**Hand-over after the visit: tie-rod air cylinder for transfer stations**

The customer builds transfer stations in which a carriage of up to 160 kg, on guides of its own, is pushed over a short stroke. They want a heavy-duty, double-acting tie-rod air cylinder with side-lug mounting to the American inch standard.

**What it must do**
- Stroke 3 in (76.2 mm), at up to 500 mm/s.
- Push 3.2 kN at 6 bar, reckoned as pressure times area. Rated pressure is 17.2 bar, with 9.2 kN.
- Bring the carriage to rest gently at both ends. The fitter must be able to set this from outside, under pressure, without anything coming out.
- Give a 24 V DC signal when fully retracted.

**What it must fit**
- A base plate with four 1/2 in bolts, 120.65 mm across and 158.75 mm along. The rod's centre is 47.6 mm above the plate.
- The rod's front shoulder stands 47.6 mm ahead of the front bolts when retracted. The carriage takes a male 7/8-14 thread, at least 35 mm long.
- 1/2 NPT air connections on top.
- Nothing may stand more than 110 mm from the rod's centreline to either side.

**Where it works**
- A dusty workshop, -10 to +60 °C. The air is filtered but not oiled.
- Maintenance wants to change the rod seals without disturbing the pressure joints of the barrel.
- One person lifts it into place: 12 kg at most.

**Business**
- About 1,000 a year, built to order.
- A middle-priced product. Cost matters, but a cylinder that stops a station costs the customer more.
- Processes and suppliers are open.

The designer's answer:

**1. The bore follows from push and shaft height**

3.2 kN at 0.6 MPa needs 5,333 mm². A 3.25 in bore (82.55 mm) gives 5,352 mm²: 3.21 kN at 6 bar and 9.2 kN at 17.2 bar. A 2.5 in bore gives 1.9 kN. A 4 in bore has a radius of 50.8 mm and would cut through the base plate, 47.6 mm below the axis.

The rod is 1 in, so the pull is 2.9 kN at 6 bar. At 500 mm/s the piston displaces 2.7 l/s, which runs at 17 m/s through a 14 mm port throat.

The load cases are:
- 9.2 kN of steady force.
- 160 kg at 0.5 m/s, which is 20 J to absorb at each end.
- A hard landing on a badly set cushion, estimated at 63 kN.

**2. A barrel clamped between square blocks**

Head, cap and retainer are 95.25 mm square, in mild steel. Four 3/8-24 tie rods on a 70.1 mm square clamp the tube between head and cap.

- At 34 N m each rod holds about 34 / (0.2 × 0.009525) = 17.8 kN. Rated pressure asks 2.3 kN of each.
- The steel tube has a 3.2 mm wall. Its ends are turned to 87.52 mm, because a groove for the full 88.9 mm would leave 0.13 mm of steel beside the tie rod holes.
- In the 2.5 mm wall of the turned ends, the hoop stress is 1.72 × 82.55 / (2 × 2.485) = 29 MPa.
- Each end bottoms in a face groove, with an O-ring against its inside.

**3. Lugs welded on, not milled from the block**

Milling lugs and block from one piece needs a billet 146 mm wide instead of 95 mm, and most of the extra becomes chips. Lugs from 45 mm flat bar are welded on instead. Soles and bolt holes are finished after welding, so distortion doesn't reach the base plate.

**4. A gland that leaves by the front**

A gland trapped under a plate would need the tie rods slackened for every seal change. Here a bronze gland screws into the retainer and seats on the head. It comes out with a wrench in its four slots, while the nuts stay tight.

Its 13.6 mm bearing land lies inboard of the seals. A double-lip wiper keeps dust out, and an oiled felt wick serves the rod seal, since the air brings no oil.

**5. Stopping 160 kg on trapped air**

Rubber pads can't be set from outside. Air cushions can: a sleeve enters the head's bore for the last 25 mm, and a spear enters a bush in the cap for the last 21 mm. The trapped air leaves past a needle. At 17.2 bar the head cushion averages (9.2 + 0.8 kN) / 4,481 mm² = 22 bar. Peaks are estimated at 30 bar, so the lip seals are bought for 50.

- **Floating seals.** The sleeve has 0.02 mm a side in the head, while the piston alone can sit 0.05 mm off centre. A fixed sleeve would rub, so it floats 0.25 mm to each side on a steel carrier. The cap's bush floats too.
- **Starting again.** A ball check in the head and the lifting bush in the cap let supply air bypass the needles. The piston lands on a ring only 3 mm wide, crossed by channels, so air reaches 88% of the cap-side face at once, and 87% of the rod-side face.
- **Captive needles.** Each needle has two turns between its seat and a circlip. The check screw lies under a circlip too.

**6. Piston and rod as one clamped stack**

The rod is 42CrMo4, induction hardened, ground and chromed. The cast iron piston runs directly in the chromed tube and clamps the carrier against a full shoulder on the rod. At 50 N m on a 3/4-16 thread the clamp force is about 13 kN, above the 8.3 kN pull at 17.2 bar. Adhesive locks and seals the thread. A hard landing on the head, at up to 63 kN, would still open this joint. Whether the adhesive keeps its lock after that has to be tested before release; if not, the thread needs a locking pin.

**7. A switch that looks at the spear**

A magnet in the piston with a sensor outside would be screened by the steel tube. A sealed switch with a probe through the cap's side sees the spear arrive, across a 0.9 mm gap set by machined faces. The top is taken: port and probe must both point at the axis.

The connector is turned toward the rod end. The switch then reaches 98.5 mm from the centreline; pointing straight out of the head, the connector's 36.5 mm would reach about 134 mm.

The stack stands over one rear bolt. That lug is counterbored 10 mm, so a 1/2 in cap screw clears the stack by 0.5 mm.

**Making, at 1,000 a year**

No casting or forging dies; everything starts from bar, tube or wire.
- Head and cap: squared, welded to lugs sawn from flat bar, then bored, tapped and painted. The switch seat is milled after welding.
- Retainer: milled, then threaded on the lathe.
- Tube: bored, turned, honed and chromed inside.
- Tie rods: 8.8 mm alloy wire, with threads rolled up to 9.5 mm.
- Rod, piston, gland, sleeve, carrier, bush, needles and check screw: turned.
- Switch spacer and block: milled from flat bar.
- Bought: switch, nuts, screws, circlips, check ball, lip seals, wiper, wick and its washer, nine O-rings, shipping plugs, covers and labels.
- Hoses and cable: two hoses from the machine's five-port valve, and a cordset on the switch's connector. The cylinder carries no loose cable.

**Assembly and service**

1. Fit bush, needle, circlips and O-rings to the welded cap.
2. Slide carrier and sleeve on the rod, screw on the piston with adhesive, and see that the sleeve stays free.
3. Fit the rod-side piston seal, push the piston through the tube until its second groove shows, fit that seal and draw it back. Both seals then enter heel first.
4. Fit the tube to the cap, then the completed head.
5. Slide on gland and retainer, and fit the tie rods. Tighten the nuts crosswise with the lugs on a flat plate, then seat the gland to 65 N m.
6. Fit the switch stack with its two screws.
7. On site, lift the stack off, bolt down the lug beneath it and put the stack back. The gap needs no setting.
8. For new rod seals, shut off and vent the air, then unscrew the carriage and then the gland.

**Check against the brief**

- Stroke 76.2 mm: met.
- Push 3.2 kN at 6 bar: met, as pressure times area, with 0.6 MPa × 5,352 mm² = 3.21 kN. At the first movement from the cap, 88% of the area gives only 2.8 kN. At 17.2 bar the figures are 9.2 and 8.1 kN. The landing ring costs this until the piston lifts. 2.8 kN still starts the carriage, which rests on guides and weighs 160 × 9.81 = 1.6 kN.
- 160 kg at 500 mm/s with a gentle stop: to be tested. Metal-to-metal cushion seals leak an estimated quarter of what a needle passes at one turn, so the softest setting has a limit.
- Adjusters stay in under pressure: met, by the circlips. The head's check screw takes the same key, and without a circlip a fitter who mistakes it for a needle could send it flying. So it has one too, in a mouth 4 mm deep, and meets it after 0.2 mm, a fifth of a turn.
- Retracted signal: missed as it stands. The spear begins to pass the probe 12 mm before the end, so the signal may come early. Before release the trip point has to be measured at the 0.9 mm gap and the probe moved toward the cap's rear until it trips just before the end, which may take a thicker cap. The model doesn't have this change: it still shows the probe in its present place.
- Bolt pattern, shaft height and rod position: met, with holes at 120.65 × 158.75 mm, the axis 47.6 mm up and the shoulder 47.6 mm ahead of the front bolts. The bolts must be socket cap screws, since a hex head's 22 mm corners don't fit the 21 mm spot faces. One rear bolt is reached only with the switch off.
- Rod thread: met, with about 41 mm of full thread for the 35 mm asked.
- Ports: met, 1/2 NPT on top.
- 110 mm to either side: met at 98.5 mm, or 99.6 mm with the shipping cover.
- -10 to +60 °C and dust: nitrile seals suit the range; wiper life is to be tested. The unoiled air leaves the piston and its seals dry, and no grease is specified yet: its grade has to be chosen, and the seals' life on it tested.
- Seal change with the barrel joints closed: met, as the gland unscrews with all tie rod nuts tight.
- 12 kg: met by estimate, at 9.5 to 10 kg; to be weighed.
- Price: not costed.

Two margins are thin. A 63 kN landing on top of the clamp force, which low thread friction can raise to 17.5 kN, puts (63 + 17.5 kN) / 278 mm² = 290 MPa on iron that bears 325. The cap's lug welds see an estimated 41 MPa range at 17.2 bar, good for about 2 million × (36 / 41)³ = 1.35 million full reversals, as fillet welds are reckoned to bear 36 MPa for 2 million; at 6 bar it is 14 MPa. Both stay open: the landing force has to be measured, and the carrier's end face widened if it exceeds the estimate. The customer has to say how many strokes are run at 17.2 bar; for more than that life, the cap's lugs need a thicker weld.

design.py (build123d, millimetres) builds the pieces and their assembly, and ends with product, the parts list, where each made piece names the folder of its shop programs. Its other words: bodies: what moves as one, the first standing still; joins: how the copies of a body hold; joints: a tree, each at 0 in the pose drawn; holds_by: the pair that keeps a setting, or hand, or load; flexible: thin and springy; stops: copies that meet at the end of a range; cables: drawn only; order: each copy with the way it comes from, and how far; show: about six seconds of the product at work; stands: false if it is held, hung or bolted down; mounted: what a wall, door or bench holds; comes_out: pulls right out; carries: the load of its use; yearly: how many are made in a year; spec: the ratings, loads, sizes and flows of such a product; aside: pushed off its place meanwhile; drives: what moves each axis; tools: tool points with their payload. Part 1 of 2:

FILE: design.py
"""Tie-rod air cylinder, 3.25 in bore x 3 in stroke: side lugs, cushions at both ends, end-of-stroke switch on the cap."""

import math

from build123d import *


IN = 25.4

# Cylinder
BORE = 3.25 * IN
STROKE = 3 * IN
ROD_D = 1 * IN
SQUARE = 3.75 * IN  # retainer, head and cap
AXIS_Z = SQUARE / 2
RETAINER_T = 0.625 * IN
HEAD_T = 1.75 * IN
CAP_T = 1.25 * IN
PISTON_T = 1.25 * IN
EXTENDED = 43  # how far the rod stands out of its stroke
EDGE = 0.4  # edge break
LEAD_IN = 0.6  # chamfer at bores and spigots
CORNER = 0.8  # chamfer along the blocks' corners
DRILL_POINT = 118
HEAD_FACE_X = RETAINER_T + HEAD_T  # the faces that the piston lands on
CAP_FACE_X = HEAD_FACE_X + PISTON_T + STROKE
BODY_L = CAP_FACE_X + CAP_T
PISTON_X = CAP_FACE_X - PISTON_T - EXTENDED

# Tie rods, 3/8-24 UNF
TIE_SPACING = 70.1
TIE_THREAD, TIE_PITCH = 0.375 * IN, IN / 24
TIE_WIRE = 8.8  # the shank is the wire at the pitch diameter, on which both threads are rolled up
TIE_PROUD = 11
TIE_L = BODY_L + 2 * TIE_PROUD
TIE_THREAD_L = 20
TIE_HOLE = 9.9
NUT_AF, NUT_H = 0.5625 * IN, 8.3  # ASME B18.2.2

# Side lugs, NFPA MS2
LUG_L = 45  # the width of the stock bar nearest 1 3/4 in
LUG_W, LUG_T = 1 * IN, 0.75 * IN
LUG_HOLE = 14.25  # for 1/2 in bolts
LUG_HOLE_IN = 0.5 * IN  # from the lug's end and from its outer side
LUG_SPOT_D, LUG_SPOT_DEPTH = 21, 0.8
LUG_SUNK_DEPTH = 10  # under the switch stack: a 1/2 in cap screw (ASME B18.3, head 19.05 x 12.7) clears the stack by 0.5
LUG_BEVEL = 5  # weld groove in the sole
LUG_GROOVE, LUG_GROOVE_OFFSET = 4, 1  # a second groove under the bead that the switch seat cuts back; its point lies beside the lug
LUG_GROOVE_END = LUG_L / 2 - CAP_T + LUG_GROOVE + LUG_GROOVE_OFFSET
WELD_LEG, WELD_CROWN = 6, 0.4  # fillet on top of each lug
WELD_TAIL, WELD_TAIL_SHARE = 2, 0.6

# Tube, and the face grooves that it stands in
TUBE_OD = 3.5 * IN
TUBE_END_L, TUBE_RAMP = 9, 0.7
TUBE_FIT = 0.08
TUBE_EDGE = 0.2
TUBE_LEAD, TUBE_LEAD_ANGLE = 0.7, 30  # the mouth is wider than the fitted O-ring, and the ramp ends short of the ring's crown
TUBE_LEAD_L = TUBE_LEAD / math.tan(math.radians(TUBE_LEAD_ANGLE))
TUBE_GROOVE_OD, TUBE_GROOVE_ID, TUBE_GROOVE_DEPTH = 87.6, 78.4, 3.2
TUBE_L = CAP_FACE_X - HEAD_FACE_X + 2 * TUBE_GROOVE_DEPTH

# Ports, 1/2-14 NPTF (ASME B1.20.3) on a 23/32 in core
PORT_MAJOR, PORT_TAPER, PORT_PITCH, PORT_DRILL = 21.22, 1 / 16, IN / 14, 18.25  # the major diameter is that at the face
PORT_SETBACK = 0.6875 * IN  # from the face that the piston lands on
PORT_THREAD_L, PORT_DRILLED, PORT_THROAT = 13.6, 21, 14
PORT_TAPPED = PORT_THREAD_L + 2 * PORT_PITCH  # with the tap's lead
PORT_MOUTH = 22.4
PORT_THREAD = round(PORT_MAJOR - PORT_TAPER * PORT_THREAD_L, 1)  # the pipe tap cuts the taper, but ports and plugs are drawn parallel at its small end

# Bores of the head
HEAD_BORE = 1.3125 * IN  # pilots the gland at the front, takes the cushion sleeve at the rear
CHAMBER_D, CHAMBER_FROM, CHAMBER_TO = 37, 9, 27  # ring chamber under the port
GLAND_RING_GROOVE_D, GLAND_RING_GROOVE_W, GLAND_RING_SETBACK = 36.1, 2.4, 2.5

# Bores of the cap, and the floating bush in them
POCKET_D, POCKET_DEPTH = 20, 27
RECESS_D = 28
CLIP_GROOVE_D, CLIP_GROOVE_W, CLIP_SETBACK = 29.4, 1.3, 2.1  # DIN 472, 28 x 1.2
CLIP_T, CLIP_FORM = 1.2, (4.8, 2.9, 2, 5.4)  # lug, width, plier hole, gap
BUSH_OD, BUSH_BORE, BUSH_T, BUSH_FLOAT = 26.8, 0.625 * IN, 4.5, 0.8
BUSH_SLOT_W, BUSH_SLOT_DEPTH = 6, 1.5
RECESS_DEPTH = CLIP_SETBACK + CLIP_T + BUSH_FLOAT + BUSH_T

# Cushion valves, 3/8-24 UNF: needles and check share one cavity but for the mouth's depth, with depths from the block's side
VALVE_THREAD, VALVE_PITCH, VALVE_DRILL, VALVE_SINK_D = 0.375 * IN, IN / 24, 8.5, 10
VALVE_MOUTH, VALVE_MOUTH_DEPTH, VALVE_EDGE = 12, 2.6, 0.2  # takes the stop ring; the check screw's mouth is deeper, for its head
STOP_GROOVE_D, STOP_GROOVE_W, STOP_SETBACK = 12.5, 1.1, 1  # DIN 472, 12 x 1
STOP_T, STOP_FORM = 1, (3.4, 1.7, 1.5, 3.6)  # lug, width, plier hole, gap; the 4 mm key passes between the lugs
VALVE_TAPPED, VALVE_DRILLED = 12, 13.6  # the tap's tip goes over two pitches past the thread of a shut needle
VALVE_BORE, VALVE_REAMED, VALVE_LEAD_ANGLE = 8, 25.9, 30
VALVE_PILOT, VALVE_DEPTH = 7.8, 26.5
SEAT_D = 4
SEAT_DEPTH = VALVE_DEPTH + (VALVE_PILOT - SEAT_D) / 2 / math.tan(math.radians(DRILL_POINT / 2))
BYPASS_D, BYPASS_R = 3, 26.5  # drilling from the piston side; it enters between the O-ring and the lifted ball, so that the ball can't cover it
CHANNEL_W, CHANNEL_DEPTH, CHANNEL_R = 5, 0.8, 35  # leads under a landed piston's landing ring, from its dish to its rim
ADJUSTER_L, ADJUSTER_FIT = 16, 0.06
ADJUSTER_GROOVE_D, ADJUSTER_GROOVE_W, ADJUSTER_GROOVE_AT = 5.6, 2, 12.5
ADJUSTER_SOCKET, ADJUSTER_SOCKET_DEPTH, ADJUSTER_DRILLED = 4, 3.5, 5
NEEDLE_THREAD_L, NEEDLE_TURNS = 5.5, 2  # at its stop ring it opens as much as the drilling, and its O-ring is still in the seal bore
NEEDLE_SHUT = STOP_SETBACK + STOP_T + NEEDLE_TURNS * VALVE_PITCH  # its top lies this deep when it is on its seat
NEEDLE_STEM, NEEDLE_TIP, NEEDLE_ANGLE = 5.5, 2.2, 20
BALL_D, BALL_LIFT = 7, 1
BALL_DEPTH = SEAT_DEPTH - math.sqrt(BALL_D**2 - SEAT_D**2) / 2
CHECK_HEAD_D, CHECK_HEAD_H = 11.8, 1.8  # tightened on the mouth's floor, so that the screw's length sets the ball's lift
CHECK_SUNK = STOP_SETBACK + STOP_GROOVE_W + 0.1  # its top lies just under its stop ring
CHECK_MOUTH_DEPTH = CHECK_SUNK + CHECK_HEAD_H
CHECK_THREAD_L, CHECK_RELIEF_D, CHECK_RELIEF_L = 7.6, 7.9, 3  # lengths from its top
CHECK_NOSE_D, CHECK_L = 4, BALL_DEPTH - BALL_D / 2 - BALL_LIFT - CHECK_SUNK
CHECK_SETBACK = 22
# The sign of X, the depth behind the piston side, and the mouth's depth
HEAD_NEEDLE, HEAD_CHECK, CAP_NEEDLE = (-1, PORT_SETBACK, VALVE_MOUTH_DEPTH), (1, CHECK_SETBACK, CHECK_MOUTH_DEPTH), (1, PORT_SETBACK, VALVE_MOUTH_DEPTH)
HEAD_VALVES, CAP_VALVES = (HEAD_NEEDLE, HEAD_CHECK), (CAP_NEEDLE,)

# Gland
NOSE_D, NOSE_L = 38.07, 0.25 * IN  # NFPA pilot of a 1 in rod
CROWN_D, CROWN_L, GLAND_SLOT_W = 36, 2.8, 5.6
GLAND_TURN = 10
GLAND_THREAD, GLAND_PITCH = 1.625 * IN, IN / 16  # 1 5/8-16 UN
GLAND_FRONT = RETAINER_T + NOSE_L  # from its shoulder
GLAND_MOUTH = 29
RETAINER_SINK = 0.3  # leads the gland's thread in
PILOT_L, PILOT_FIT, PILOT_LEAD_L = 11, 0.04, 1.6
SEAL_GROOVE_D = 1.3125 * IN
WIPER_GROOVE_AT, WIPER_GROOVE_W = 4.2, 4.8  # from the gland's front
SEAL_GROOVE_AT, SEAL_GROOVE_W = 12.4, 5.6

# Piston
PISTON_FIT = 0.1
PISTON_GROOVE_D, PISTON_GROOVE_W, PISTON_LAND = 73, 0.25 * IN, 5.3
PISTON_FACE_D, PISTON_RELIEF = 70, 0.5
PISTON_DISH_D, PISTON_DISH = 64, 0.8  # it lands on a narrow ring, so that the checks feed 88% of its area at once
PISTON_THREAD, PISTON_PITCH = 0.75 * IN, IN / 16  # 3/4-16 UNF
PISTON_PILOT_D, PISTON_PILOT_L, PISTON_PILOT_EDGE = 19.4, 7, 0.4
SPANNER_HOLE, SPANNER_DEPTH, SPANNER_SPACING = 6, 6, 50

# Cushion sleeve. It floats on its carrier and centres itself in the head; the trapped air presses it tight on the carrier's flange
SLEEVE_L, SLEEVE_FIT, SLEEVE_NOSE_D, SLEEVE_TAPER_L = 1 * IN, 0.04, 31.5, 3
SLEEVE_FLOAT, SLEEVE_END_FLOAT = 0.25, 0.2  # to each side, twice what the guides let the rod stray; and along the rod

# Sleeve carrier. The piston clamps this steel bush against the rod's full shoulder, and is driven through it. It bears on 175 mm2 of the rod
# and 278 mm2 of the piston: the preload and a hard landing of 63 kN together put at most 290 MPa on the iron, which bears 325
CARRIER_D, CARRIER_EDGE = 28, 0.2
CARRIER_FLANGE_D, CARRIER_FLANGE_T, CARRIER_LEAD = 31, 3, 1
CARRIER_L = CARRIER_FLANGE_T + SLEEVE_L + SLEEVE_END_FLOAT
SLEEVE_BORE = CARRIER_D + 2 * SLEEVE_FLOAT

# Piston rod, with lengths from its front shoulder
ROD_FIT = 0.08  # leaves f8 after 0.02 of chrome
ROD_STANDOUT = 0.75 * IN  # shoulder to retainer, retracted
ROD_THREAD, ROD_PITCH, ROD_THREAD_L = 0.875 * IN, IN / 14, 1.875 * IN  # 7/8-14 UNF
ROD_RELIEF_D, ROD_RELIEF_L = 19.4, 3
ROD_ROOT = 0.6  # radius under the front shoulder
NECK_D, NECK_L, NECK_RAMP = 23.8, 10.2, 2.5
SHOULDER_EDGE = 0.1  # the shoulders are only deburred, and keep their faces
FLATS_AF, FLATS_L = 0.875 * IN, 9.5
TAIL_FIT = 0.04  # in the carrier and in the piston's pilot
TAIL_RELIEF_D, TAIL_RELIEF_L, TAIL_ROOT = 16.8, 2.5, 0.4
SPEAR_L, SPEAR_FIT, SPEAR_TIP_D, SPEAR_TAPER_L = 1 * IN, 0.04, 13.5, 3
CENTRE_D = 4  # centre holes
ROD_PISTON_AT = ROD_STANDOUT + HEAD_FACE_X + STROKE
ROD_CARRIER_AT = ROD_PISTON_AT + PISTON_DISH - CARRIER_L  # the rear shoulder
ROD_TAIL_THREAD_TO = ROD_PISTON_AT + PISTON_T - PISTON_DISH
ROD_END_AT = ROD_PISTON_AT + PISTON_T + SPEAR_L
ROD_X = PISTON_X - ROD_PISTON_AT

# Seals, with their lips as moulded
LIP = 0.4  # how far a lip is pressed back
PISTON_SEAL_H, ROD_SEAL_H, WIPER_H = 5.8, 4.4, 4.6
WICK_D, WASHER_T, WASHER_SLIT = 1.6, 0.8, 1
TUBE_RING, GLAND_RING, VALVE_RING, SWITCH_RING = (77, 2.5), (33.05, 1.78), (5.5, 1.5), (14, 1.5)  # bore, cord

# Switch stack. It overhangs the rear lug on its side: it lifts off by its two screws while that lug's bolt is sunk in its counterbore
SWITCH_SETBACK = 19.7  # from the cap's piston side
SPACER_D, SPACER_W, SPACER_T = 3 * IN, 1.125 * IN, 13
SPACER_OFFSET = SWITCH_SETBACK - CAP_T / 2  # it is centred on the cap
BLOCK_D, BLOCK_W, BLOCK_T = 2 * IN, 1.25 * IN, 0.625 * IN
SPACER_BELOW = BLOCK_D / 2  # cut short above the lug's bolt
STACK_T = SPACER_T + BLOCK_T
STACK_SUNK, STACK_CLEAR, STACK_ROOT = 0.3, 1, 0.5  # its seat is milled after welding, through cap and bead alike, and runs past both ends of the spacer
STACK_SEAT = SQUARE / 2 - STACK_SUNK  # from the bore's axis; it sets the probe's gap
STACK_SEAT_FROM, STACK_SEAT_TO = -SPACER_BELOW - STACK_CLEAR, SPACER_D / 2 + STACK_CLEAR
SCREW_SPACING, SCREW_HOLE = 1.5 * IN, 6.8
SCREW_THREAD, SCREW_PITCH, SCREW_L = 0.25 * IN, IN / 20, 1.5 * IN  # 1/4-20 UNC, ASME B18.3
SCREW_HEAD_D, SCREW_HEAD_H, SCREW_SOCKET = 0.375 * IN, 0.25 * IN, 0.1875 * IN
SCREW_DRILL, SCREW_TAPPED, SCREW_DRILLED = 5.1, 13, 16
STEM_THREAD, STEM_PITCH, STEM_RELIEF_L, STEM_L = 0.5625 * IN, IN / 18, 2.5, 14  # 9/16-18 UNF
PROBE_D, PROBE_HOLE, PROBE_GAP = 0.5 * IN, 13, 0.9
PROBE_L = STACK_SEAT + STACK_T - BUSH_BORE / 2 - PROBE_GAP
SWITCH_RING_SEAT_D, SWITCH_RING_SEAT_DEPTH = 17, 1.15
SWITCH_D, SWITCH_H, SWITCH_CORNER = 25, 21.7, 1
SWITCH_NECK, SWITCH_NECK_L, CONNECTOR_Z = 20.6, 16.8, 11.2
CONNECTOR_D, CONNECTOR_FROM, CONNECTOR_TO = 0.875 * IN, 36, 49  # 7/8-16 UN, three pins
CONNECTOR_BORE, CONNECTOR_DEPTH, PIN_D, PIN_L, PIN_R, KEY_W = 17, 12, 2.4, 9, 4.5, 2.4

# Shipping plugs, covers and labels
PLUG_FLANGE_D, PLUG_FLANGE_T, PLUG_TEETH, PLUG_TOOTH = 26.4, 2.4, 48, 0.8
PLUG_DISH_D, PLUG_DISH = 24.4, 0.8
PLUG_AF, PLUG_H, PLUG_SLOT_L, PLUG_SLOT_W, PLUG_SLOT_DEPTH = 16, 10.7, 15, 1.5, 3
PLUG_L, PLUG_HOLLOW = 11, 15
PLUG_TURNS = (70, 117)
COVER_WALL, COVER_BORE = 1.4, 0.85 * IN  # they stretch over the 7/8 in threads
COVER_DOME, COVER_TIP, COVER_TIP_D = 2.6, 4.6, 7
ROD_COVER_L, ROD_COVER_CORNER = 1.5 * IN, 3
CONNECTOR_COVER_L, CONNECTOR_COVER_CORNER, CONNECTOR_COVER_MOUTH = 36, 5, 20.7
LABEL_T, LABEL_CORNER = 0.15, 2
DATA_LABEL, SIDE_LABEL = (60, 22), (76, 25)  # along the tube and round it
LABEL_X, SIDE_LABEL_TURN = 117, 80


def half_section(points):
    """A half section, as (radius, z), to be turned about Z."""
    with BuildSketch(Plane.XZ) as section:
        with BuildLine():
            Polyline(*points, close=True)
        make_face()
    return section.sketch


def drill_cone(d):
    return d / 2 / math.tan(math.radians(DRILL_POINT / 2))


def thread_chamfer(pitch):
    return round(0.7 * pitch, 1)


def port_section():
    """A port, with z from the bore's axis."""
    top, sink = SQUARE / 2, (PORT_MOUTH - PORT_THREAD) / 2
    return half_section([
        (0, top), (PORT_MOUTH / 2, top), (PORT_THREAD / 2, top - sink), (PORT_THREAD / 2, top - PORT_TAPPED),
        (PORT_DRILL / 2, top - PORT_TAPPED), (PORT_DRILL / 2, top - PORT_DRILLED),
        (PORT_THROAT / 2, top - PORT_DRILLED - drill_cone(PORT_DRILL - PORT_THROAT)), (PORT_THROAT / 2, 0), (0, 0)])


def valve_section(mouth):
    """A valve cavity: mouth with the stop ring's groove, thread, seal bore, seat and the hole behind it, with z from the bore's axis."""
    top, sink = SQUARE / 2, (VALVE_SINK_D - VALVE_THREAD) / 2
    floor, groove = top - mouth, top - STOP_SETBACK
    lead = (VALVE_DRILL - VALVE_BORE) / 2 / math.tan(math.radians(VALVE_LEAD_ANGLE))  # lets the O-ring in
    return half_section([
        (0, top), (VALVE_MOUTH / 2 + VALVE_EDGE, top), (VALVE_MOUTH / 2, top - VALVE_EDGE), (VALVE_MOUTH / 2, groove), (STOP_GROOVE_D / 2, groove),
        (STOP_GROOVE_D / 2, groove - STOP_GROOVE_W), (VALVE_MOUTH / 2, groove - STOP_GROOVE_W), (VALVE_MOUTH / 2, floor),
        (VALVE_SINK_D / 2, floor), (VALVE_THREAD / 2, floor - sink), (VALVE_THREAD / 2, top - VALVE_TAPPED),
        (VALVE_DRILL / 2, top - VALVE_TAPPED), (VALVE_DRILL / 2, top - VALVE_DRILLED),
        (VALVE_BORE / 2, top - VALVE_DRILLED - lead), (VALVE_BORE / 2, top - VALVE_REAMED),
        (VALVE_PILOT / 2, top - VALVE_REAMED), (VALVE_PILOT / 2, top - VALVE_DEPTH), (SEAT_D / 2, top - SEAT_DEPTH), (SEAT_D / 2, 0), (0, 0)])


def turned(section):
    with BuildPart() as solid:
        revolve(section, Axis.Z)
    return solid.part


def square_block(thickness):
    """The blank of retainer, head and cap, below z = 0, with Y up."""
    with BuildPart() as block:
        with BuildSketch() as outline:
            Rectangle(SQUARE, SQUARE)
            chamfer(outline.vertices(), CORNER)
        extrude(amount=-thickness)
        ends = block.edges().group_by(Axis.Z)
        chamfer(ends[0] + ends[-1], EDGE)
        with Locations(Plane.XY.offset(-thickness).reverse()):
            with GridLocations(TIE_SPACING, TIE_SPACING, 2, 2):
                CounterSinkHole(TIE_HOLE / 2, TIE_HOLE / 2 + EDGE, counter_sink_angle=90)
    return block.part


def end_block(thickness, valves):
    """What head and cap share. z = 0 is the face that the piston lands on."""
    port, cavities = turned(port_section()), [turned(valve_section(mouth)) for _, _, mouth in valves]
    blank = square_block(thickness)
    with BuildPart() as block:
        add(blank)
        with BuildSketch():  # groove for the tube and its O-ring
            Circle(TUBE_GROOVE_OD / 2)
            Circle(TUBE_GROOVE_ID / 2, mode=Mode.SUBTRACT)
        extrude(amount=-TUBE_GROOVE_DEPTH, mode=Mode.SUBTRACT)
        chamfer(block.edges().filter_by(GeomType.CIRCLE).group_by(Axis.Z)[-1].sort_by(SortBy.RADIUS)[-2:], EDGE)
        with Locations(Plane((0, 0, -PORT_SETBACK), z_dir=(0, 1, 0))):
            add(port, mode=Mode.SUBTRACT)
        for (side, setback, _), cavity in zip(valves, cavities):  # cushion valves with their drillings
            with Locations(Plane((0, 0, -setback), z_dir=(side, 0, 0))):
                add(cavity, mode=Mode.SUBTRACT)
            with Locations((side * BYPASS_R, 0, 0)):
                Cylinder(BYPASS_D / 2, setback, align=(Align.CENTER, Align.CENTER, Align.MAX), mode=Mode.SUBTRACT)
            with BuildSketch():
                with Locations((side * (BYPASS_R + CHANNEL_R) / 2, 0)):
                    SlotCenterToCenter(CHANNEL_R - BYPASS_R, CHANNEL_W)
            extrude(amount=-CHANNEL_DEPTH, mode=Mode.SUBTRACT)
    return block.part


def make_head():
    r, ring = HEAD_BORE / 2, -HEAD_T + GLAND_RING_SETBACK
    block = end_block(HEAD_T, HEAD_VALVES)
    with BuildPart() as head:
        add(block)
        revolve(half_section([  # cushion land, ring chamber, gland seat with its O-ring groove
            (0, 0), (r + LEAD_IN, 0), (r, -LEAD_IN), (r, -CHAMBER_FROM), (CHAMBER_D / 2, -CHAMBER_FROM), (CHAMBER_D / 2, -CHAMBER_TO), (r, -CHAMBER_TO),
            (r, ring + GLAND_RING_GROOVE_W), (GLAND_RING_GROOVE_D / 2, ring + GLAND_RING_GROOVE_W), (GLAND_RING_GROOVE_D / 2, ring), (r, ring),
            (r, -HEAD_T + LEAD_IN), (r + LEAD_IN, -HEAD_T), (0, -HEAD_T)]), Axis.Z, mode=Mode.SUBTRACT)
    return head.part


def stack_room():
    """What is milled away for the switch stack. z = 0 is its seat, the origin on the probe's axis, and Y up"""
    with BuildPart() as room:
        with Locations((0, STACK_SEAT_FROM, 0)):
            Box(SQUARE, STACK_SEAT_TO - STACK_SEAT_FROM, LUG_W, align=(Align.CENTER, Align.MIN, Align.MIN))
        fillet(room.edges().filter_by(Axis.X).group_by(Axis.Z)[0], STACK_ROOT)
    return room.part


def make_cap():
    r, clip = RECESS_D / 2, CLIP_SETBACK + CLIP_GROOVE_W
    block, room = end_block(CAP_T, CAP_VALVES), stack_room()
    screw_hole = turned(half_section([
        (0, 0), (SCREW_THREAD / 2, 0), (SCREW_THREAD / 2, -SCREW_TAPPED), (SCREW_DRILL / 2, -SCREW_TAPPED),
        (SCREW_DRILL / 2, -SCREW_DRILLED), (0, -SCREW_DRILLED - drill_cone(SCREW_DRILL))]))
    switch_seat = Plane((-STACK_SEAT, 0, -SWITCH_SETBACK), x_dir=(0, 0, 1), z_dir=(-1, 0, 0))
    with BuildPart() as cap:
        add(block)
        revolve(half_section([  # recess for the bush with its ring groove, and the spear's pocket
            (0, 0), (r + LEAD_IN, 0), (r, -LEAD_IN), (r, -CLIP_SETBACK), (CLIP_GROOVE_D / 2, -CLIP_SETBACK), (CLIP_GROOVE_D / 2, -clip), (r, -clip),
            (r, -RECESS_DEPTH), (POCKET_D / 2, -RECESS_DEPTH), (POCKET_D / 2, -POCKET_DEPTH), (0, -POCKET_DEPTH)]), Axis.Z, mode=Mode.SUBTRACT)
        with Locations(switch_seat):  # the stack's seat, its probe hole and its two threads
            add(room, mode=Mode.SUBTRACT)
            Cylinder(PROBE_HOLE / 2, STACK_SEAT, align=(Align.CENTER, Align.CENTER, Align.MAX), mode=Mode.SUBTRACT)
            with GridLocations(0, SCREW_SPACING, 1, 2):
                add(screw_hole, mode=Mode.SUBTRACT)
    return cap.part


def make_retainer():
    r, c = GLAND_THREAD / 2, RETAINER_SINK
    blank = square_block(RETAINER_T)
    with BuildPart() as retainer:
        add(blank)
        revolve(half_section([(0, 0), (r, 0), (r, c - RETAINER_T), (r + c, -RETAINER_T), (0, -RETAINER_T)]), Axis.Z, mode=Mode.SUBTRACT)
    return retainer.part


def lug_hole(hand):
    return hand * (LUG_L / 2 - LUG_HOLE_IN), LUG_W - LUG_HOLE_IN, LUG_T


def lug(hand, spot_depth):
    """The sole is z = 0 and the welded side y = 0; hand is the sign of X at the end with the hole."""
    with BuildPart() as block:
        Box(LUG_L, LUG_W, LUG_T, align=(Align.CENTER, Align.MIN, Align.MIN))
        chamfer(block.edges().filter_by(Axis.X).group_by(Axis.Z)[0].sort_by(Axis.Y)[0], LUG_BEVEL)
        with Locations(lug_hole(hand)):
            CounterBoreHole(LUG_HOLE / 2, LUG_SPOT_D / 2, spot_depth)
    return block.part


def make_left_lug():
    return lug(-1, LUG_SPOT_DEPTH)


def make_right_lug():
    return lug(1, LUG_SPOT_DEPTH)


def top_groove():
    """The weld groove in the counterbored lug's top. It is as long as the cap, and runs out in a cone"""
    depth = LUG_GROOVE + LUG_GROOVE_OFFSET
    with BuildPart() as groove:
        with BuildSketch(Plane((LUG_GROOVE_END, -LUG_GROOVE_OFFSET, LUG_T), x_dir=(0, 1, 0), z_dir=(1, 0, 0))) as flank:
            Polygon((0, 0), (0, -depth), (depth, 0), align=None)
        extrude(amount=CAP_T)
        revolve(flank.sketch, Axis((LUG_GROOVE_END, -LUG_GROOVE_OFFSET, 0), (0, 0, 1)), 90)
        Box(LUG_L, LUG_W, LUG_T, align=(Align.CENTER, Align.MIN, Align.MIN), mode=Mode.INTERSECT)
    return groove.part


def make_counterbored_lug():
    blank, groove = lug(1, LUG_SUNK_DEPTH), top_groove()
    with BuildPart() as block:
        add(blank)
        add(groove, mode=Mode.SUBTRACT)
    return block.part


def fillet_weld(hand, length):
    """The bead on top of a lug, in the lug's frame. It tails off at both ends, and the spot face is cut into it."""
    with BuildPart() as bead:
        for along, size in ((EDGE, WELD_TAIL_SHARE), (WELD_TAIL, 1), (length - WELD_TAIL, 1), (length - EDGE, WELD_TAIL_SHARE)):
            with BuildSketch(Plane((hand * (LUG_L / 2 - along), 0, LUG_T), x_dir=(0, 1, 0), z_dir=(1, 0, 0))):
                with BuildLine():
                    toes = (0, size * WELD_LEG), (size * WELD_LEG, 0)
                    Polyline(toes[1], (0, 0), toes[0])
                    SagittaArc(*toes, size * WELD_CROWN)
                make_face()
        loft(ruled=True)
        with Locations(lug_hole(hand)):
            Cylinder(LUG_SPOT_D / 2, 2 * WELD_LEG, mode=Mode.SUBTRACT)
    return bead.part


def make_left_head_weld():
    return fillet_weld(-1, HEAD_T)


def make_right_head_weld():
    return fillet_weld(1, HEAD_T)


def make_left_cap_weld():
    return fillet_weld(-1, CAP_T)


def make_right_cap_weld():
    """It fills the lug's groove; counterbore and switch seat cut it back, however full it was laid"""
    cover, root, room = fillet_weld(1, CAP_T), top_groove(), stack_room()
    with BuildPart() as bead:
        add([cover, root])
        with Locations(lug_hole(1)):
            Cylinder(LUG_SPOT_D / 2, 2 * LUG_SUNK_DEPTH, mode=Mode.SUBTRACT)
        with Locations(Plane((0, -STACK_SUNK, AXIS_Z), x_dir=(-1, 0, 0), z_dir=(0, 1, 0))):
            add(room, mode=Mode.SUBTRACT)
    return bead.part


def tube_end():
    """The outside of one end, from its face inward, as (radius, length)."""
    r = (TUBE_GROOVE_OD - TUBE_FIT) / 2
    return [(r - TUBE_EDGE, 0), (r, TUBE_EDGE), (r, TUBE_END_L), (TUBE_OD / 2, TUBE_END_L + TUBE_RAMP)]


def make_tube():
    end = [(BORE / 2, TUBE_LEAD_L), (BORE / 2 + TUBE_LEAD, 0), *tube_end()]
    with BuildPart() as tube:
        revolve(half_section(end + [(r, TUBE_L - z) for r, z in reversed(end)]), Axis.Z)
    return tube.part


def make_tie_rod():
    c = thread_chamfer(TIE_PITCH)
    end = [(0, 0), (TIE_THREAD / 2 - c, 0), (TIE_THREAD / 2, c), (TIE_THREAD / 2, TIE_THREAD_L), (TIE_WIRE / 2, TIE_THREAD_L)]
    with BuildPart() as rod:
        revolve(half_section(end + [(r, TIE_L - z) for r, z in reversed(end)]), Axis.Z)
    return rod.part


def gland_nose():
    """The gland's outside from its front to the thread, with z = 0 at the shoulder."""
    crown, c = CROWN_L - GLAND_FRONT, thread_chamfer(GLAND_PITCH)
    return [(CROWN_D / 2 - EDGE, -GLAND_FRONT), (CROWN_D / 2, EDGE - GLAND_FRONT), (CROWN_D / 2, crown), (NOSE_D / 2 - EDGE, crown), (NOSE_D / 2, crown + EDGE),
            (NOSE_D / 2, -RETAINER_T), (GLAND_THREAD / 2 - c, -RETAINER_T), (GLAND_THREAD / 2, c - RETAINER_T)]


def gland_pilot():
    """The gland's outside from its inner end to the thread"""
    r, c = (HEAD_BORE - PILOT_FIT) / 2, thread_chamfer(GLAND_PITCH)
    return [(r - LEAD_IN, PILOT_L), (r, PILOT_L - PILOT_LEAD_L), (r, 0), (GLAND_THREAD / 2 - c, 0), (GLAND_THREAD / 2, -c)]


def make_gland():
    r, wiper = ROD_D / 2, WIPER_GROOVE_AT - GLAND_FRONT
    inside = [(r + LEAD_IN, PILOT_L), (r, PILOT_L - PILOT_LEAD_L), (r, wiper), (GLAND_MOUTH / 2, wiper), (GLAND_MOUTH / 2, -GLAND_FRONT)]
    with BuildPart() as gland:
        revolve(half_section(gland_nose() + gland_pilot()[::-1] + inside), Axis.Z)
        for at, width in ((WIPER_GROOVE_AT, WIPER_GROOVE_W), (SEAL_GROOVE_AT, SEAL_GROOVE_W)):
            with Locations((0, 0, at + width / 2 - GLAND_FRONT)):
                Cylinder(SEAL_GROOVE_D / 2, width, mode=Mode.SUBTRACT)
        with BuildSketch(Plane.XY.offset(-GLAND_FRONT)):  # four slots for the gland wrench
            Rectangle(GLAND_THREAD, GLAND_SLOT_W)
            Rectangle(GLAND_SLOT_W, GLAND_THREAD)
        extrude(amount=CROWN_L, mode=Mode.SUBTRACT)
    return gland.part


def rod_front():
    """The rod's outside from its tip to the chromed length: thread, relief, neck and the ramp that leads the seals on."""
    r, c = ROD_THREAD / 2, thread_chamfer(ROD_PITCH)
    ramp = (r - ROD_RELIEF_D / 2) / math.tan(math.radians(30))
    return [(r - c, -ROD_THREAD_L), (r, c - ROD_THREAD_L), (r, -ROD_RELIEF_L - ramp), (ROD_RELIEF_D / 2, -ROD_RELIEF_L), (ROD_RELIEF_D / 2, 0),
            (NECK_D / 2 - SHOULDER_EDGE, 0), (NECK_D / 2, SHOULDER_EDGE), (NECK_D / 2, NECK_L), ((ROD_D - ROD_FIT) / 2, NECK_L + NECK_RAMP)]


def rod_tail():
    """The rod's outside from its rear end to the chromed length: spear, piston thread, relief, the pilot for piston and carrier, and the shoulder"""
    spear, r, c = (BUSH_BORE - SPEAR_FIT) / 2, PISTON_THREAD / 2, thread_chamfer(PISTON_PITCH)
    pilot, body = (PISTON_PILOT_D - TAIL_FIT) / 2, (ROD_D - ROD_FIT) / 2
    thread_end, pilot_end = ROD_TAIL_THREAD_TO, ROD_PISTON_AT + PISTON_PILOT_L - 1
    ramp = (r - TAIL_RELIEF_D / 2) / math.tan(math.radians(30))
    return [(SPEAR_TIP_D / 2, ROD_END_AT), (spear, ROD_END_AT - SPEAR_TAPER_L), (spear, thread_end), (r - c, thread_end), (r, thread_end - c),
            (r, pilot_end + TAIL_RELIEF_L + ramp), (TAIL_RELIEF_D / 2, pilot_end + TAIL_RELIEF_L), (TAIL_RELIEF_D / 2, pilot_end),
            (pilot - LEAD_IN, pilot_end), (pilot, pilot_end - LEAD_IN), (pilot, ROD_CARRIER_AT),
            (body - SHOULDER_EDGE, ROD_CARRIER_AT), (body, ROD_CARRIER_AT - SHOULDER_EDGE)]


def make_piston_rod():
    centre = CENTRE_D / 2 / math.tan(math.radians(30))
    centres = [(CENTRE_D / 2, ROD_END_AT), (0, ROD_END_AT - centre), (0, centre - ROD_THREAD_L), (CENTRE_D / 2, -ROD_THREAD_L)]
    with BuildPart() as rod:
        revolve(half_section(rod_front() + rod_tail()[::-1] + centres), Axis.Z)
        for z, root in ((0, ROD_ROOT), (ROD_CARRIER_AT, TAIL_ROOT)):
            fillet(rod.edges().filter_by(GeomType.CIRCLE).filter_by_position(Axis.Z, z - 0.01, z + 0.01).sort_by(SortBy.RADIUS)[0], root)
        with Locations((0, 0, FLATS_L / 2)):  # wrench flats
            with GridLocations(FLATS_AF + NECK_D, 0, 2, 1):
                Box(NECK_D, NECK_D, FLATS_L, mode=Mode.SUBTRACT)
    return rod.part


def piston_face():
    """One face outward from its landing, as (radius, depth); its rim is relieved for the air."""
    r = (BORE - PISTON_FIT) / 2
    return [(PISTON_FACE_D / 2, 0), (PISTON_FACE_D / 2 + PISTON_RELIEF, PISTON_RELIEF), (r - LEAD_IN, PISTON_RELIEF), (r, PISTON_RELIEF + LEAD_IN)]


def piston_dish():
    """One face inward from its landing, as (radius, depth)."""
    return [(PISTON_DISH_D / 2, 0), (PISTON_DISH_D / 2 - PISTON_DISH, PISTON_DISH)]


def piston_pilot():
    """The bore from the rod side's dish to the thread."""
    r = PISTON_PILOT_D / 2
    return [(r + PISTON_PILOT_EDGE, PISTON_DISH), (r, PISTON_DISH + PISTON_PILOT_EDGE), (r, PISTON_PILOT_L)]


def make_piston():
    """z = 0 is the rod side"""
    thread, rear = PISTON_THREAD / 2, PISTON_T - PISTON_DISH
    face = piston_dish()[::-1] + piston_face()
    inside = [(thread + EDGE, rear), (thread, rear - EDGE), (thread, PISTON_PILOT_L), *piston_pilot()[::-1]]
    spanner_hole = turned(half_section([(0, 0), (SPANNER_HOLE / 2, 0), (SPANNER_HOLE / 2, -SPANNER_DEPTH), (0, -SPANNER_DEPTH - drill_cone(SPANNER_HOLE))]))
    with BuildPart() as piston:
        revolve(half_section(face + [(r, PISTON_T - z) for r, z in reversed(face)] + inside), Axis.Z)
        with BuildSketch(Plane.XZ):  # seal grooves
            with Locations((PISTON_GROOVE_D / 2, PISTON_T / 2)):
                with GridLocations(0, PISTON_T - 2 * PISTON_LAND - PISTON_GROOVE_W, 1, 2):
                    Rectangle(BORE - PISTON_GROOVE_D, PISTON_GROOVE_W, align=(Align.MIN, Align.CENTER))
        revolve(axis=Axis.Z, mode=Mode.SUBTRACT)
        with Locations((0, 0, rear)):
            with GridLocations(0, SPANNER_SPACING, 1, 2):
                add(spanner_hole, mode=Mode.SUBTRACT)
    return piston.part


def carrier_barrel():
    """The carrier's outside from the piston to the rim of its flange, with z = 0 on the rod's shoulder."""
    r, rim = CARRIER_D / 2, CARRIER_FLANGE_D / 2
    return [(r - CARRIER_EDGE, CARRIER_L), (r, CARRIER_L - CARRIER_EDGE), (r, CARRIER_FLANGE_T),
            (rim - SHOULDER_EDGE, CARRIER_FLANGE_T), (rim, CARRIER_FLANGE_T - SHOULDER_EDGE)]


def make_sleeve_carrier():
    """z = 0 lies on the rod's shoulder; the chamfer in its bore clears the root radius there"""
    rim, bore, c = CARRIER_FLANGE_D / 2, PISTON_PILOT_D / 2, PISTON_PILOT_EDGE
    with BuildPart() as carrier:
        revolve(half_section([
            *carrier_barrel(), (rim, CARRIER_LEAD), (rim - CARRIER_LEAD, 0),
            (bore + c, 0), (bore, c), (bore, CARRIER_L - c), (bore + c, CARRIER_L)]), Axis.Z)
        fillet(carrier.edges().filter_by(GeomType.CIRCLE).filter_by_position(Axis.Z, CARRIER_FLANGE_T - 0.01, CARRIER_FLANGE_T + 0.01).sort_by(SortBy.RADIUS)[0], TAIL_ROOT)
    return carrier.part


def make_cushion_sleeve():
    """z = 0 is its nose"""
    r, bore = (HEAD_BORE - SLEEVE_FIT) / 2, SLEEVE_BORE / 2
    with BuildPart() as sleeve:
        revolve(half_section([
            (SLEEVE_NOSE_D / 2, 0), (r, SLEEVE_TAPER_L), (r, SLEEVE_L - EDGE), (r - EDGE, SLEEVE_L),
            (bore + EDGE, SLEEVE_L), (bore, SLEEVE_L - EDGE), (bore, EDGE), (bore + EDGE, 0)]), Axis.Z)
    return sleeve.part


def make_cushion_bush():
    """z = 0 seals on the cap; the slots pass the air when it lies against its ring"""
    r, bore = BUSH_OD / 2, BUSH_BORE / 2
    with BuildPart() as bush:
        revolve(half_section([
            (bore, 0), (r - EDGE, 0), (r, EDGE), (r, BUSH_T), (bore + LEAD_IN, BUSH_T), (bore, BUSH_T - LEAD_IN)]), Axis.Z)
        with BuildSketch(Plane.XY.offset(BUSH_T)):
            Rectangle(RECESS_D, BUSH_SLOT_W)
            Rectangle(BUSH_SLOT_W, RECESS_D)
        extrude(amount=-BUSH_SLOT_DEPTH, mode=Mode.SUBTRACT)
    return bush.part


def adjuster_body(thread_l):
    """The seal land of needle or check screw, upward to the start of its thread."""
    r, thread = (VALVE_BORE - ADJUSTER_FIT) / 2, VALVE_THREAD / 2
    return [(r - EDGE, -ADJUSTER_L), (r, EDGE - ADJUSTER_L), (r, -thread_l), (thread, thread - r - thread_l)]


def needle_stem():
    """From its point to its thread; z = 0 is its top."""
    slope, seat = math.tan(math.radians(NEEDLE_ANGLE)), NEEDLE_SHUT - SEAT_DEPTH
    return [*((d / 2, seat + (d - SEAT_D) / 2 / slope) for d in (NEEDLE_TIP, NEEDLE_STEM)), (NEEDLE_STEM / 2, -ADJUSTER_L), *adjuster_body(NEEDLE_THREAD_L)]


def needle_top():
    c = thread_chamfer(VALVE_PITCH)
    return [(VALVE_THREAD / 2, -c), (VALVE_THREAD / 2 - c, 0)]


def check_stem():
    """From its nose to its thread; z = 0 is its top."""
    return [(CHECK_NOSE_D / 2, -CHECK_L), (CHECK_NOSE_D / 2, -ADJUSTER_L), *adjuster_body(CHECK_THREAD_L)]


def check_top():
    r = CHECK_HEAD_D / 2
    return [(VALVE_THREAD / 2, -CHECK_RELIEF_L), (CHECK_RELIEF_D / 2, -CHECK_RELIEF_L), (CHECK_RELIEF_D / 2, -CHECK_HEAD_H), (r, -CHECK_HEAD_H), (r, -EDGE), (r - EDGE, 0)]


def adjuster(outside):
    """A valve screw with a hexagon socket and an O-ring groove"""
    tip, top = outside[0][1], outside[-1][1]
    socket = [(ADJUSTER_SOCKET / 2, top), (ADJUSTER_SOCKET / 2, top - ADJUSTER_DRILLED), (0, top - ADJUSTER_DRILLED - drill_cone(ADJUSTER_SOCKET))]
    with BuildPart() as screw:
        revolve(half_section([(0, tip), *outside, *socket]), Axis.Z)
        with BuildSketch(Plane.XZ):
            with Locations((ADJUSTER_GROOVE_D / 2, -ADJUSTER_GROOVE_AT)):
                Rectangle(VALVE_BORE, ADJUSTER_GROOVE_W, align=(Align.MIN, Align.MAX))
        revolve(axis=Axis.Z, mode=Mode.SUBTRACT)
        with BuildSketch(Plane.XY.offset(top)):
            RegularPolygon(ADJUSTER_SOCKET / 2, 6, major_radius=False)
        extrude(amount=-ADJUSTER_SOCKET_DEPTH, mode=Mode.SUBTRACT)
    return screw.part


def make_cushion_needle():
    return adjuster(needle_stem() + needle_top())


def make_check_screw():
    return adjuster(check_stem() + check_top())


def make_switch_spacer():
    """z = 0 lies on the cap's seat, the origin on the probe's axis; X points to the rod end and Y up."""
    with BuildPart() as spacer:
        with BuildSketch():
            with Locations((SPACER_OFFSET, 0)):
                Circle(SPACER_D / 2)
            with Locations((SPACER_OFFSET, -SPACER_BELOW)):
                Rectangle(SPACER_W, SPACER_D, align=(Align.CENTER, Align.MIN), mode=Mode.INTERSECT)
        extrude(amount=SPACER_T)
        with Locations(Plane.XY.reverse()):  # probe hole with its O-ring seat
            CounterBoreHole(PROBE_HOLE / 2, SWITCH_RING_SEAT_D / 2, SWITCH_RING_SEAT_DEPTH)
        with GridLocations(0, SCREW_SPACING, 1, 2):
            Hole(SCREW_HOLE / 2)
    return spacer.part


def make_switch_block():
    with BuildPart() as block:
        with BuildSketch():
            Circle(BLOCK_D / 2)
            Rectangle(BLOCK_W, BLOCK_D, mode=Mode.INTERSECT)
        extrude(amount=BLOCK_T)
        with Locations(Plane.XY.reverse(), Plane.XY.offset(BLOCK_T)):  # thread for the switch, and an O-ring seat in each face
            CounterBoreHole(STEM_THREAD / 2, SWITCH_RING_SEAT_D / 2, SWITCH_RING_SEAT_DEPTH)
        with GridLocations(0, SCREW_SPACING, 1, 2):
            Hole(SCREW_HOLE / 2)
    return block.part


# Bought parts


def make_switch():
    """Sealed end-of-stroke switch. z = 0 is the shoulder that sets its gap; the connector points along X.
    Its head swivels on the stem to aim the connector; they are drawn as one"""
    probe, stem, neck = PROBE_D / 2, STEM_THREAD / 2, SWITCH_NECK / 2
    outlet = Plane((0, 0, CONNECTOR_Z), x_dir=(0, 1, 0), z_dir=(1, 0, 0))
    with BuildPart() as connector:
        revolve(half_section([(0, 0), (1.5 * neck, 0), (1.1 * neck, SWITCH_NECK_L), (0, SWITCH_NECK_L)]), Axis.Z)
        Box(SWITCH_NECK, SWITCH_NECK, 2 * SWITCH_NECK_L, mode=Mode.INTERSECT)
        revolve(half_section([
            (0, SWITCH_NECK_L), (neck, SWITCH_NECK_L), (neck, CONNECTOR_FROM), (CONNECTOR_D / 2, CONNECTOR_FROM + 1), (CONNECTOR_D / 2, CONNECTOR_TO - 1),
            (CONNECTOR_D / 2 - 1, CONNECTOR_TO), (0, CONNECTOR_TO)]), Axis.Z)
        with BuildSketch(Plane.XY.offset(CONNECTOR_TO)):  # keyed socket
            Circle(CONNECTOR_BORE / 2)
            with Locations((0, CONNECTOR_BORE / 2)):
                Rectangle(KEY_W, KEY_W, mode=Mode.SUBTRACT)
        extrude(amount=-CONNECTOR_DEPTH, mode=Mode.SUBTRACT)
        with BuildSketch(Plane.XY.offset(CONNECTOR_TO - CONNECTOR_DEPTH)):
            with PolarLocations(PIN_R, 3, start_angle=30):
                Circle(PIN_D / 2)
        extrude(amount=PIN_L)
    with BuildPart() as switch:
        revolve(half_section([
            (0, -PROBE_L), (probe - LEAD_IN, -PROBE_L), (probe, LEAD_IN - PROBE_L), (probe, -STEM_L), (stem, stem - probe - STEM_L), (stem, -STEM_RELIEF_L),
            (probe, -STEM_RELIEF_L), (probe, 0), (SWITCH_D / 2, 0), (SWITCH_D / 2, SWITCH_H), (0, SWITCH_H)]), Axis.Z)
        fillet(switch.edges().filter_by(GeomType.CIRCLE).sort_by(Axis.Z)[-1], SWITCH_CORNER)
        with Locations(outlet):
            add(connector.part)
    return switch.part


def make_tie_rod_nut():
    r, corner = NUT_AF / 2, NUT_AF / math.sqrt(3)
    c = (corner - r) * math.tan(math.radians(30))
    with BuildPart() as nut:
        with BuildSketch():
            RegularPolygon(r, 6, major_radius=False)
        extrude(amount=NUT_H)
        revolve(half_section([(0, 0), (r - 0.1, 0), (corner + 0.1, c), (corner + 0.1, NUT_H - c), (r - 0.1, NUT_H), (0, NUT_H)]), Axis.Z, mode=Mode.INTERSECT)
        Hole(TIE_THREAD / 2)
    return nut.part


def make_switch_screw():
    with BuildPart() as screw:
        Cylinder(SCREW_HEAD_D / 2, SCREW_HEAD_H, align=(Align.CENTER, Align.CENTER, Align.MIN))
        Cylinder(SCREW_THREAD / 2, SCREW_L, align=(Align.CENTER, Align.CENTER, Align.MAX))
        ends = screw.edges().group_by(Axis.Z)
        chamfer(ends[0] + ends[-1], LEAD_IN)
        with BuildSketch(Plane.XY.offset(SCREW_HEAD_H)):
            RegularPolygon(SCREW_SOCKET / 2, 6, major_radius=False)
        extrude(amount=-SCREW_HEAD_H / 2, mode=Mode.SUBTRACT)
    return screw.part


def make_port_plug():
    with BuildPart() as plug:
        with BuildSketch():  # serrated flange
            Circle(PLUG_FLANGE_D / 2)
            with PolarLocations(PLUG_FLANGE_D / 2, PLUG_TEETH):
                Rectangle(PLUG_TOOTH, PLUG_TOOTH, rotation=45, mode=Mode.SUBTRACT)
        extrude(amount=PLUG_FLANGE_T)
        with Locations((0, 0, PLUG_FLANGE_T)):  # dished inside its rim
            Cone(PLUG_AF / 2, PLUG_DISH_D / 2, PLUG_DISH, align=(Align.CENTER, Align.CENTER, Align.MAX), mode=Mode.SUBTRACT)
        with BuildSketch():  # twelve-point head
            for turn in (0, 30):
                RegularPolygon(PLUG_AF / 2, 6, major_radius=False, rotation=turn)
        extrude(amount=PLUG_H)
        with BuildSketch(Plane.XY.offset(PLUG_H)):
            Rectangle(PLUG_SLOT_L, PLUG_SLOT_W)
        extrude(amount=-PLUG_SLOT_DEPTH, mode=Mode.SUBTRACT)
        revolve(half_section([(PLUG_HOLLOW / 2, 0), (PORT_THREAD / 2, 0), (PORT_THREAD / 2, 1 - PLUG_L), (PORT_THREAD / 2 - 1, -PLUG_L), (PLUG_HOLLOW / 2, -PLUG_L)]), Axis.Z)
    return plug.part


def vinyl_cap(length, corner, mouth):
    """A dipped cap on a 7/8 in thread, with its drip at the tip; z = 0 is its floor."""
    bore = COVER_BORE / 2
    r, waist = bore + COVER_WALL, (0.5 * length, 0.7 * length)
    inside = [(bore, waist[0]), (mouth / 2, waist[1])] if mouth / 2 < bore else []
    with BuildPart() as cover:
        with BuildSketch(Plane.XZ) as section:
            with BuildLine():
                Polyline((0, 0), (bore - corner / 3, 0), (bore, corner / 3), *inside, (mouth / 2, length), (mouth / 2 + COVER_WALL, length),
                         *[(x + COVER_WALL, z) for x, z in reversed(inside)], (r, -COVER_WALL), (COVER_TIP_D / 2, -COVER_DOME), (0.8, -COVER_TIP), (0, -COVER_TIP), close=True)
            make_face()
            fillet(section.vertices().group_by(Axis.X)[-1].sort_by(Axis.Y)[0], corner)
            fillet(section.vertices().group_by(Axis.Y)[-1].sort_by(Axis.X)[-1], 0.7 * COVER_WALL)
        revolve(axis=Axis.Z)
    return cover.part


def make_rod_cover():
    return vinyl_cap(ROD_COVER_L, ROD_COVER_CORNER, COVER_BORE)


def make_connector_cover():
    return vinyl_cap(CONNECTOR_COVER_L, CONNECTOR_COVER_CORNER, CONNECTOR_COVER_MOUTH)


def label(length, width):
    """A blank film label on the tube, facing +Y."""
    r = TUBE_OD / 2
    with BuildPart() as film:
        Cylinder(r + LABEL_T, 2 * length)
        Cylinder(r, 2 * length, mode=Mode.SUBTRACT)
        with BuildSketch(Plane.ZX):
            RectangleRounded(length, width, LABEL_CORNER)
        extrude(amount=TUBE_OD, mode=Mode.INTERSECT)
    return film.part


def make_data_label():
    return label(*DATA_LABEL)

def make_side_label():
    return label(*SIDE_LABEL)


def make_piston_seal():
    """Lip seal with a long inner leg; z = 0 is its heel"""
    a, b, h = PISTON_GROOVE_D / 2, BORE / 2, PISTON_SEAL_H
    with BuildPart() as seal:
        revolve(half_section([
            (a, 0), (b - 0.5, 0), (b - 0.5, 0.45 * h), (b + LIP, 0.85 * h), (b - 0.9, 0.9 * h), (b - 1.9, 0.45 * h), (a + 2.2, 0.45 * h), (a + 1.8, h), (a - LIP, h), (a, 0.45 * h)]), Axis.Z)
    return seal.part


def make_rod_seal():
    """z = 0 is its heel"""
    a, b, h = ROD_D / 2, SEAL_GROOVE_D / 2, ROD_SEAL_H
    m = (a + b) / 2
    with BuildPart() as seal:
        revolve(half_section([
            (a + 0.2, 0), (b - 0.1, 0), (b - 0.1, 0.4 * h), (b + LIP, 0.9 * h), (m + 1.1, h), (m + 0.6, h - WICK_D), (m - 0.6, h - WICK_D), (m - 1.1, h),
            (a - LIP, 0.9 * h), (a + 0.2, 0.4 * h)]), Axis.Z)
    return seal.part


def make_rod_wiper():
    """One lip scrapes outward through the gland's mouth, the other seals inward."""
    a, b, h = ROD_D / 2, SEAL_GROOVE_D / 2, WIPER_H
    mouth = GLAND_MOUTH / 2 - 0.2
    with BuildPart() as wiper:
        revolve(half_section([
            (a - LIP, -1.6), (a + 0.5, -1.8), (mouth, 0), (b, 0), (b, 0.4 * h), (b + LIP, 0.9 * h), (b - 0.9, h), (b - 1.6, 0.5 * h), (a + 1.6, 0.5 * h), (a + 0.9, h),
            (a - LIP, 0.9 * h), (a + 0.4, 0.25 * h)]), Axis.Z)
    return wiper.part


def make_wick_washer():
    with BuildPart() as washer:
        with BuildSketch():
            Circle(SEAL_GROOVE_D / 2 - 0.1)
            Circle(ROD_D / 2 + 0.5, mode=Mode.SUBTRACT)
            Rectangle(WASHER_SLIT, SEAL_GROOVE_D, align=(Align.CENTER, Align.MIN), mode=Mode.SUBTRACT)  # slit, to wind it into the groove
        extrude(amount=WASHER_T)
    return washer.part


def make_o_ring(bore, cord):
    with BuildPart() as ring:
        Torus((bore + cord) / 2, cord / 2)
    return ring.part


def make_tube_o_ring():
    """As it sits, stretched 2% over the groove's inner wall"""
    return make_o_ring((TUBE_GROOVE_ID + BORE) / 2 - TUBE_RING[1], TUBE_RING[1])


def make_oil_wick():
    return make_o_ring((ROD_D + SEAL_GROOVE_D) / 2 - WICK_D, WICK_D)


def make_check_ball():
    with BuildPart() as ball:
        Sphere(BALL_D / 2)
    return ball.part


def bore_circlip(groove_d, thickness, lug_h, width, hole, gap):
    outer = groove_d / 2
    reach, across = outer - lug_h + hole, gap / 2 + hole  # a plier hole from the middle of the ring, and of the gap
    turn = math.asin(across / reach)
    with BuildPart() as ring:
        with BuildSketch() as flat:
            Circle(outer + width)
            with Locations((0, -0.2 * width)):
                Circle(outer - 0.8 * width, mode=Mode.SUBTRACT)  # off centre: the ring thins towards its lugs
            with Locations(Location((0, 0, 0), (0, 0, math.degrees(turn)))):
                with Locations((-gap / 4, -outer)):
                    Rectangle(2 * hole + gap / 2, 2 * lug_h)
            mirror(about=Plane.YZ)
            Circle(outer, mode=Mode.INTERSECT)
            Rectangle(gap, 2 * outer, align=(Align.CENTER, Align.MAX), mode=Mode.SUBTRACT)
            fillet(flat.vertices(), 0.2 * width)
            with Locations(*[(side * across, -reach * math.cos(turn)) for side in (-1, 1)]):
                Circle(hole / 2, mode=Mode.SUBTRACT)
        extrude(amount=thickness)
    return ring.part


def make_retaining_ring():
    return bore_circlip(CLIP_GROOVE_D, CLIP_T, *CLIP_FORM)


def make_needle_stop_ring():
    """Keeps a cushion needle or the check screw captive"""
    return bore_circlip(STOP_GROOVE_D, STOP_T, *STOP_FORM)


# Places


def on_axis(x, way=1, y=0, z=0):
    """Z along the bore, toward the cap (1) or the rod end (-1), and Y up."""
    return Location(Plane((x, y, AXIS_Z + z), x_dir=(0, way, 0), z_dir=(way, 0, 0)))


def on_side(x, side, out, z=0):
    """Z out of the side y = side * SQUARE / 2, standing out of it by out, and Y up."""
    return Location(Plane((x, side * (SQUARE / 2 + out), AXIS_Z + z), x_dir=(-side, 0, 0), z_dir=(0, side, 0)))


def on_stack(out, z=0):
    """Z out of the switch stack's seat, standing out of it by out, and Y up."""
    return on_side(SWITCH_X, 1, out - STACK_SUNK, z)


def on_sole(x, side):
    return Location((x, side * SQUARE / 2, 0), (0, 0, 90 - 90 * side))


PORT_XS = (HEAD_FACE_X - PORT_SETBACK, CAP_FACE_X + PORT_SETBACK)
LUG_XS = (RETAINER_T + LUG_L / 2, BODY_L - LUG_L / 2)
TIES = [(y * TIE_SPACING / 2, z * TIE_SPACING / 2) for y in (-1, 1) for z in (-1, 1)]
CHECK_X = HEAD_FACE_X - CHECK_SETBACK
SWITCH_X = CAP_FACE_X + SWITCH_SETBACK
NEEDLE_DEPTH = NEEDLE_SHUT - VALVE_PITCH  # set one turn open
VALVE_RING_AT = ADJUSTER_GROOVE_AT + ADJUSTER_GROOVE_W / 2
ROD_SEAL_X = SEAL_GROOVE_AT - NOSE_L
PISTON_HEEL = PISTON_LAND + PISTON_GROOVE_W

if __name__ == "__main__":
    left_lug, tie_rod, nut, stop_ring = make_left_lug(), make_tie_rod(), make_tie_rod_nut(), make_needle_stop_ring()
    piston_seal, needle, screw, plug = make_piston_seal(), make_cushion_needle(), make_switch_screw(), make_port_plug()
    tube_ring, valve_ring, switch_ring = make_tube_o_ring(), make_o_ring(*VALVE_RING), make_o_ring(*SWITCH_RING)
    assembly = Compound(children=[
        on_axis(CAP_FACE_X, -1) * make_cap(),  # Cap-1
        on_axis(HEAD_FACE_X) * make_head(),  # Head-1
        on_axis(RETAINER_T) * make_retainer(),  # Retainer-1
        on_axis(HEAD_FACE_X - TUBE_GROOVE_DEPTH) * make_tube(),  # Tube-1
        on_sole(LUG_XS[0], 1) * left_lug,  # Left lug-1
        on_sole(LUG_XS[1], -1) * left_lug,  # Left lug-2
        on_sole(LUG_XS[0], -1) * make_right_lug(),  # Right lug-1
        on_sole(LUG_XS[1], 1) * make_counterbored_lug(),  # Counterbored lug-1
        on_sole(LUG_XS[0], 1) * make_left_head_weld(),  # Left head weld-1
        on_sole(LUG_XS[0], -1) * make_right_head_weld(),  # Right head weld-1
        on_sole(LUG_XS[1], -1) * make_left_cap_weld(),  # Left cap weld-1
        on_sole(LUG_XS[1], 1) * make_right_cap_weld(),  # Right cap weld-1
        *[on_axis(-TIE_PROUD, 1, y, z) * tie_rod for y, z in TIES],  # Tie rod
        *[on_axis(x, way, y, z) * nut for x, way in ((0, -1), (BODY_L, 1)) for y, z in TIES],  # Tie rod nut
        on_axis(HEAD_FACE_X - TUBE_GROOVE_DEPTH + TUBE_RING[1] / 2) * tube_ring,  # Tube O-ring-1
        on_axis(CAP_FACE_X + TUBE_GROOVE_DEPTH - TUBE_RING[1] / 2) * tube_ring,  # Tube O-ring-2
        on_axis(RETAINER_T) * Rot(0, 0, GLAND_TURN) * make_gland(),  # Gland-1
        on_axis(RETAINER_T + GLAND_RING_SETBACK + GLAND_RING_GROOVE_W / 2) * make_o_ring(*GLAND_RING),  # Gland O-ring-1
        on_axis(WIPER_GROOVE_AT - NOSE_L) * make_rod_wiper(),  # Rod wiper-1
        on_axis(ROD_SEAL_X) * make_rod_seal(),  # Rod seal-1
        on_axis(ROD_SEAL_X + ROD_SEAL_H - WICK_D / 2) * make_oil_wick(),  # Oil wick-1
        on_axis(ROD_SEAL_X + ROD_SEAL_H) * make_wick_washer(),  # Wick washer-1
        on_axis(ROD_X) * make_piston_rod(),  # Piston rod-1
        on_axis(ROD_X + ROD_CARRIER_AT) * make_sleeve_carrier(),  # Sleeve carrier-1
        on_axis(ROD_X + ROD_CARRIER_AT + CARRIER_FLANGE_T) * make_cushion_sleeve(),  # Cushion sleeve-1
        on_axis(PISTON_X) * make_piston(),  # Piston-1
        on_axis(PISTON_X + PISTON_HEEL, -1) * piston_seal,  # Piston seal-1
        on_axis(PISTON_X + PISTON_T - PISTON_HEEL) * piston_seal,  # Piston seal-2
        on_axis(CAP_FACE_X + RECESS_DEPTH, -1) * make_cushion_bush(),  # Cushion bush-1
        on_axis(CAP_FACE_X + CLIP_SETBACK) * make_retaining_ring(),  # Retaining ring-1
        *[on_side(x, -1, -NEEDLE_DEPTH) * needle for x in PORT_XS],  # Cushion needle
        *[on_side(x, -1, -NEEDLE_DEPTH - VALVE_RING_AT) * valve_ring for x in PORT_XS],  # Valve O-ring
        *[on_side(x, -1, -STOP_SETBACK - STOP_T) * stop_ring for x in PORT_XS],  # Needle stop ring
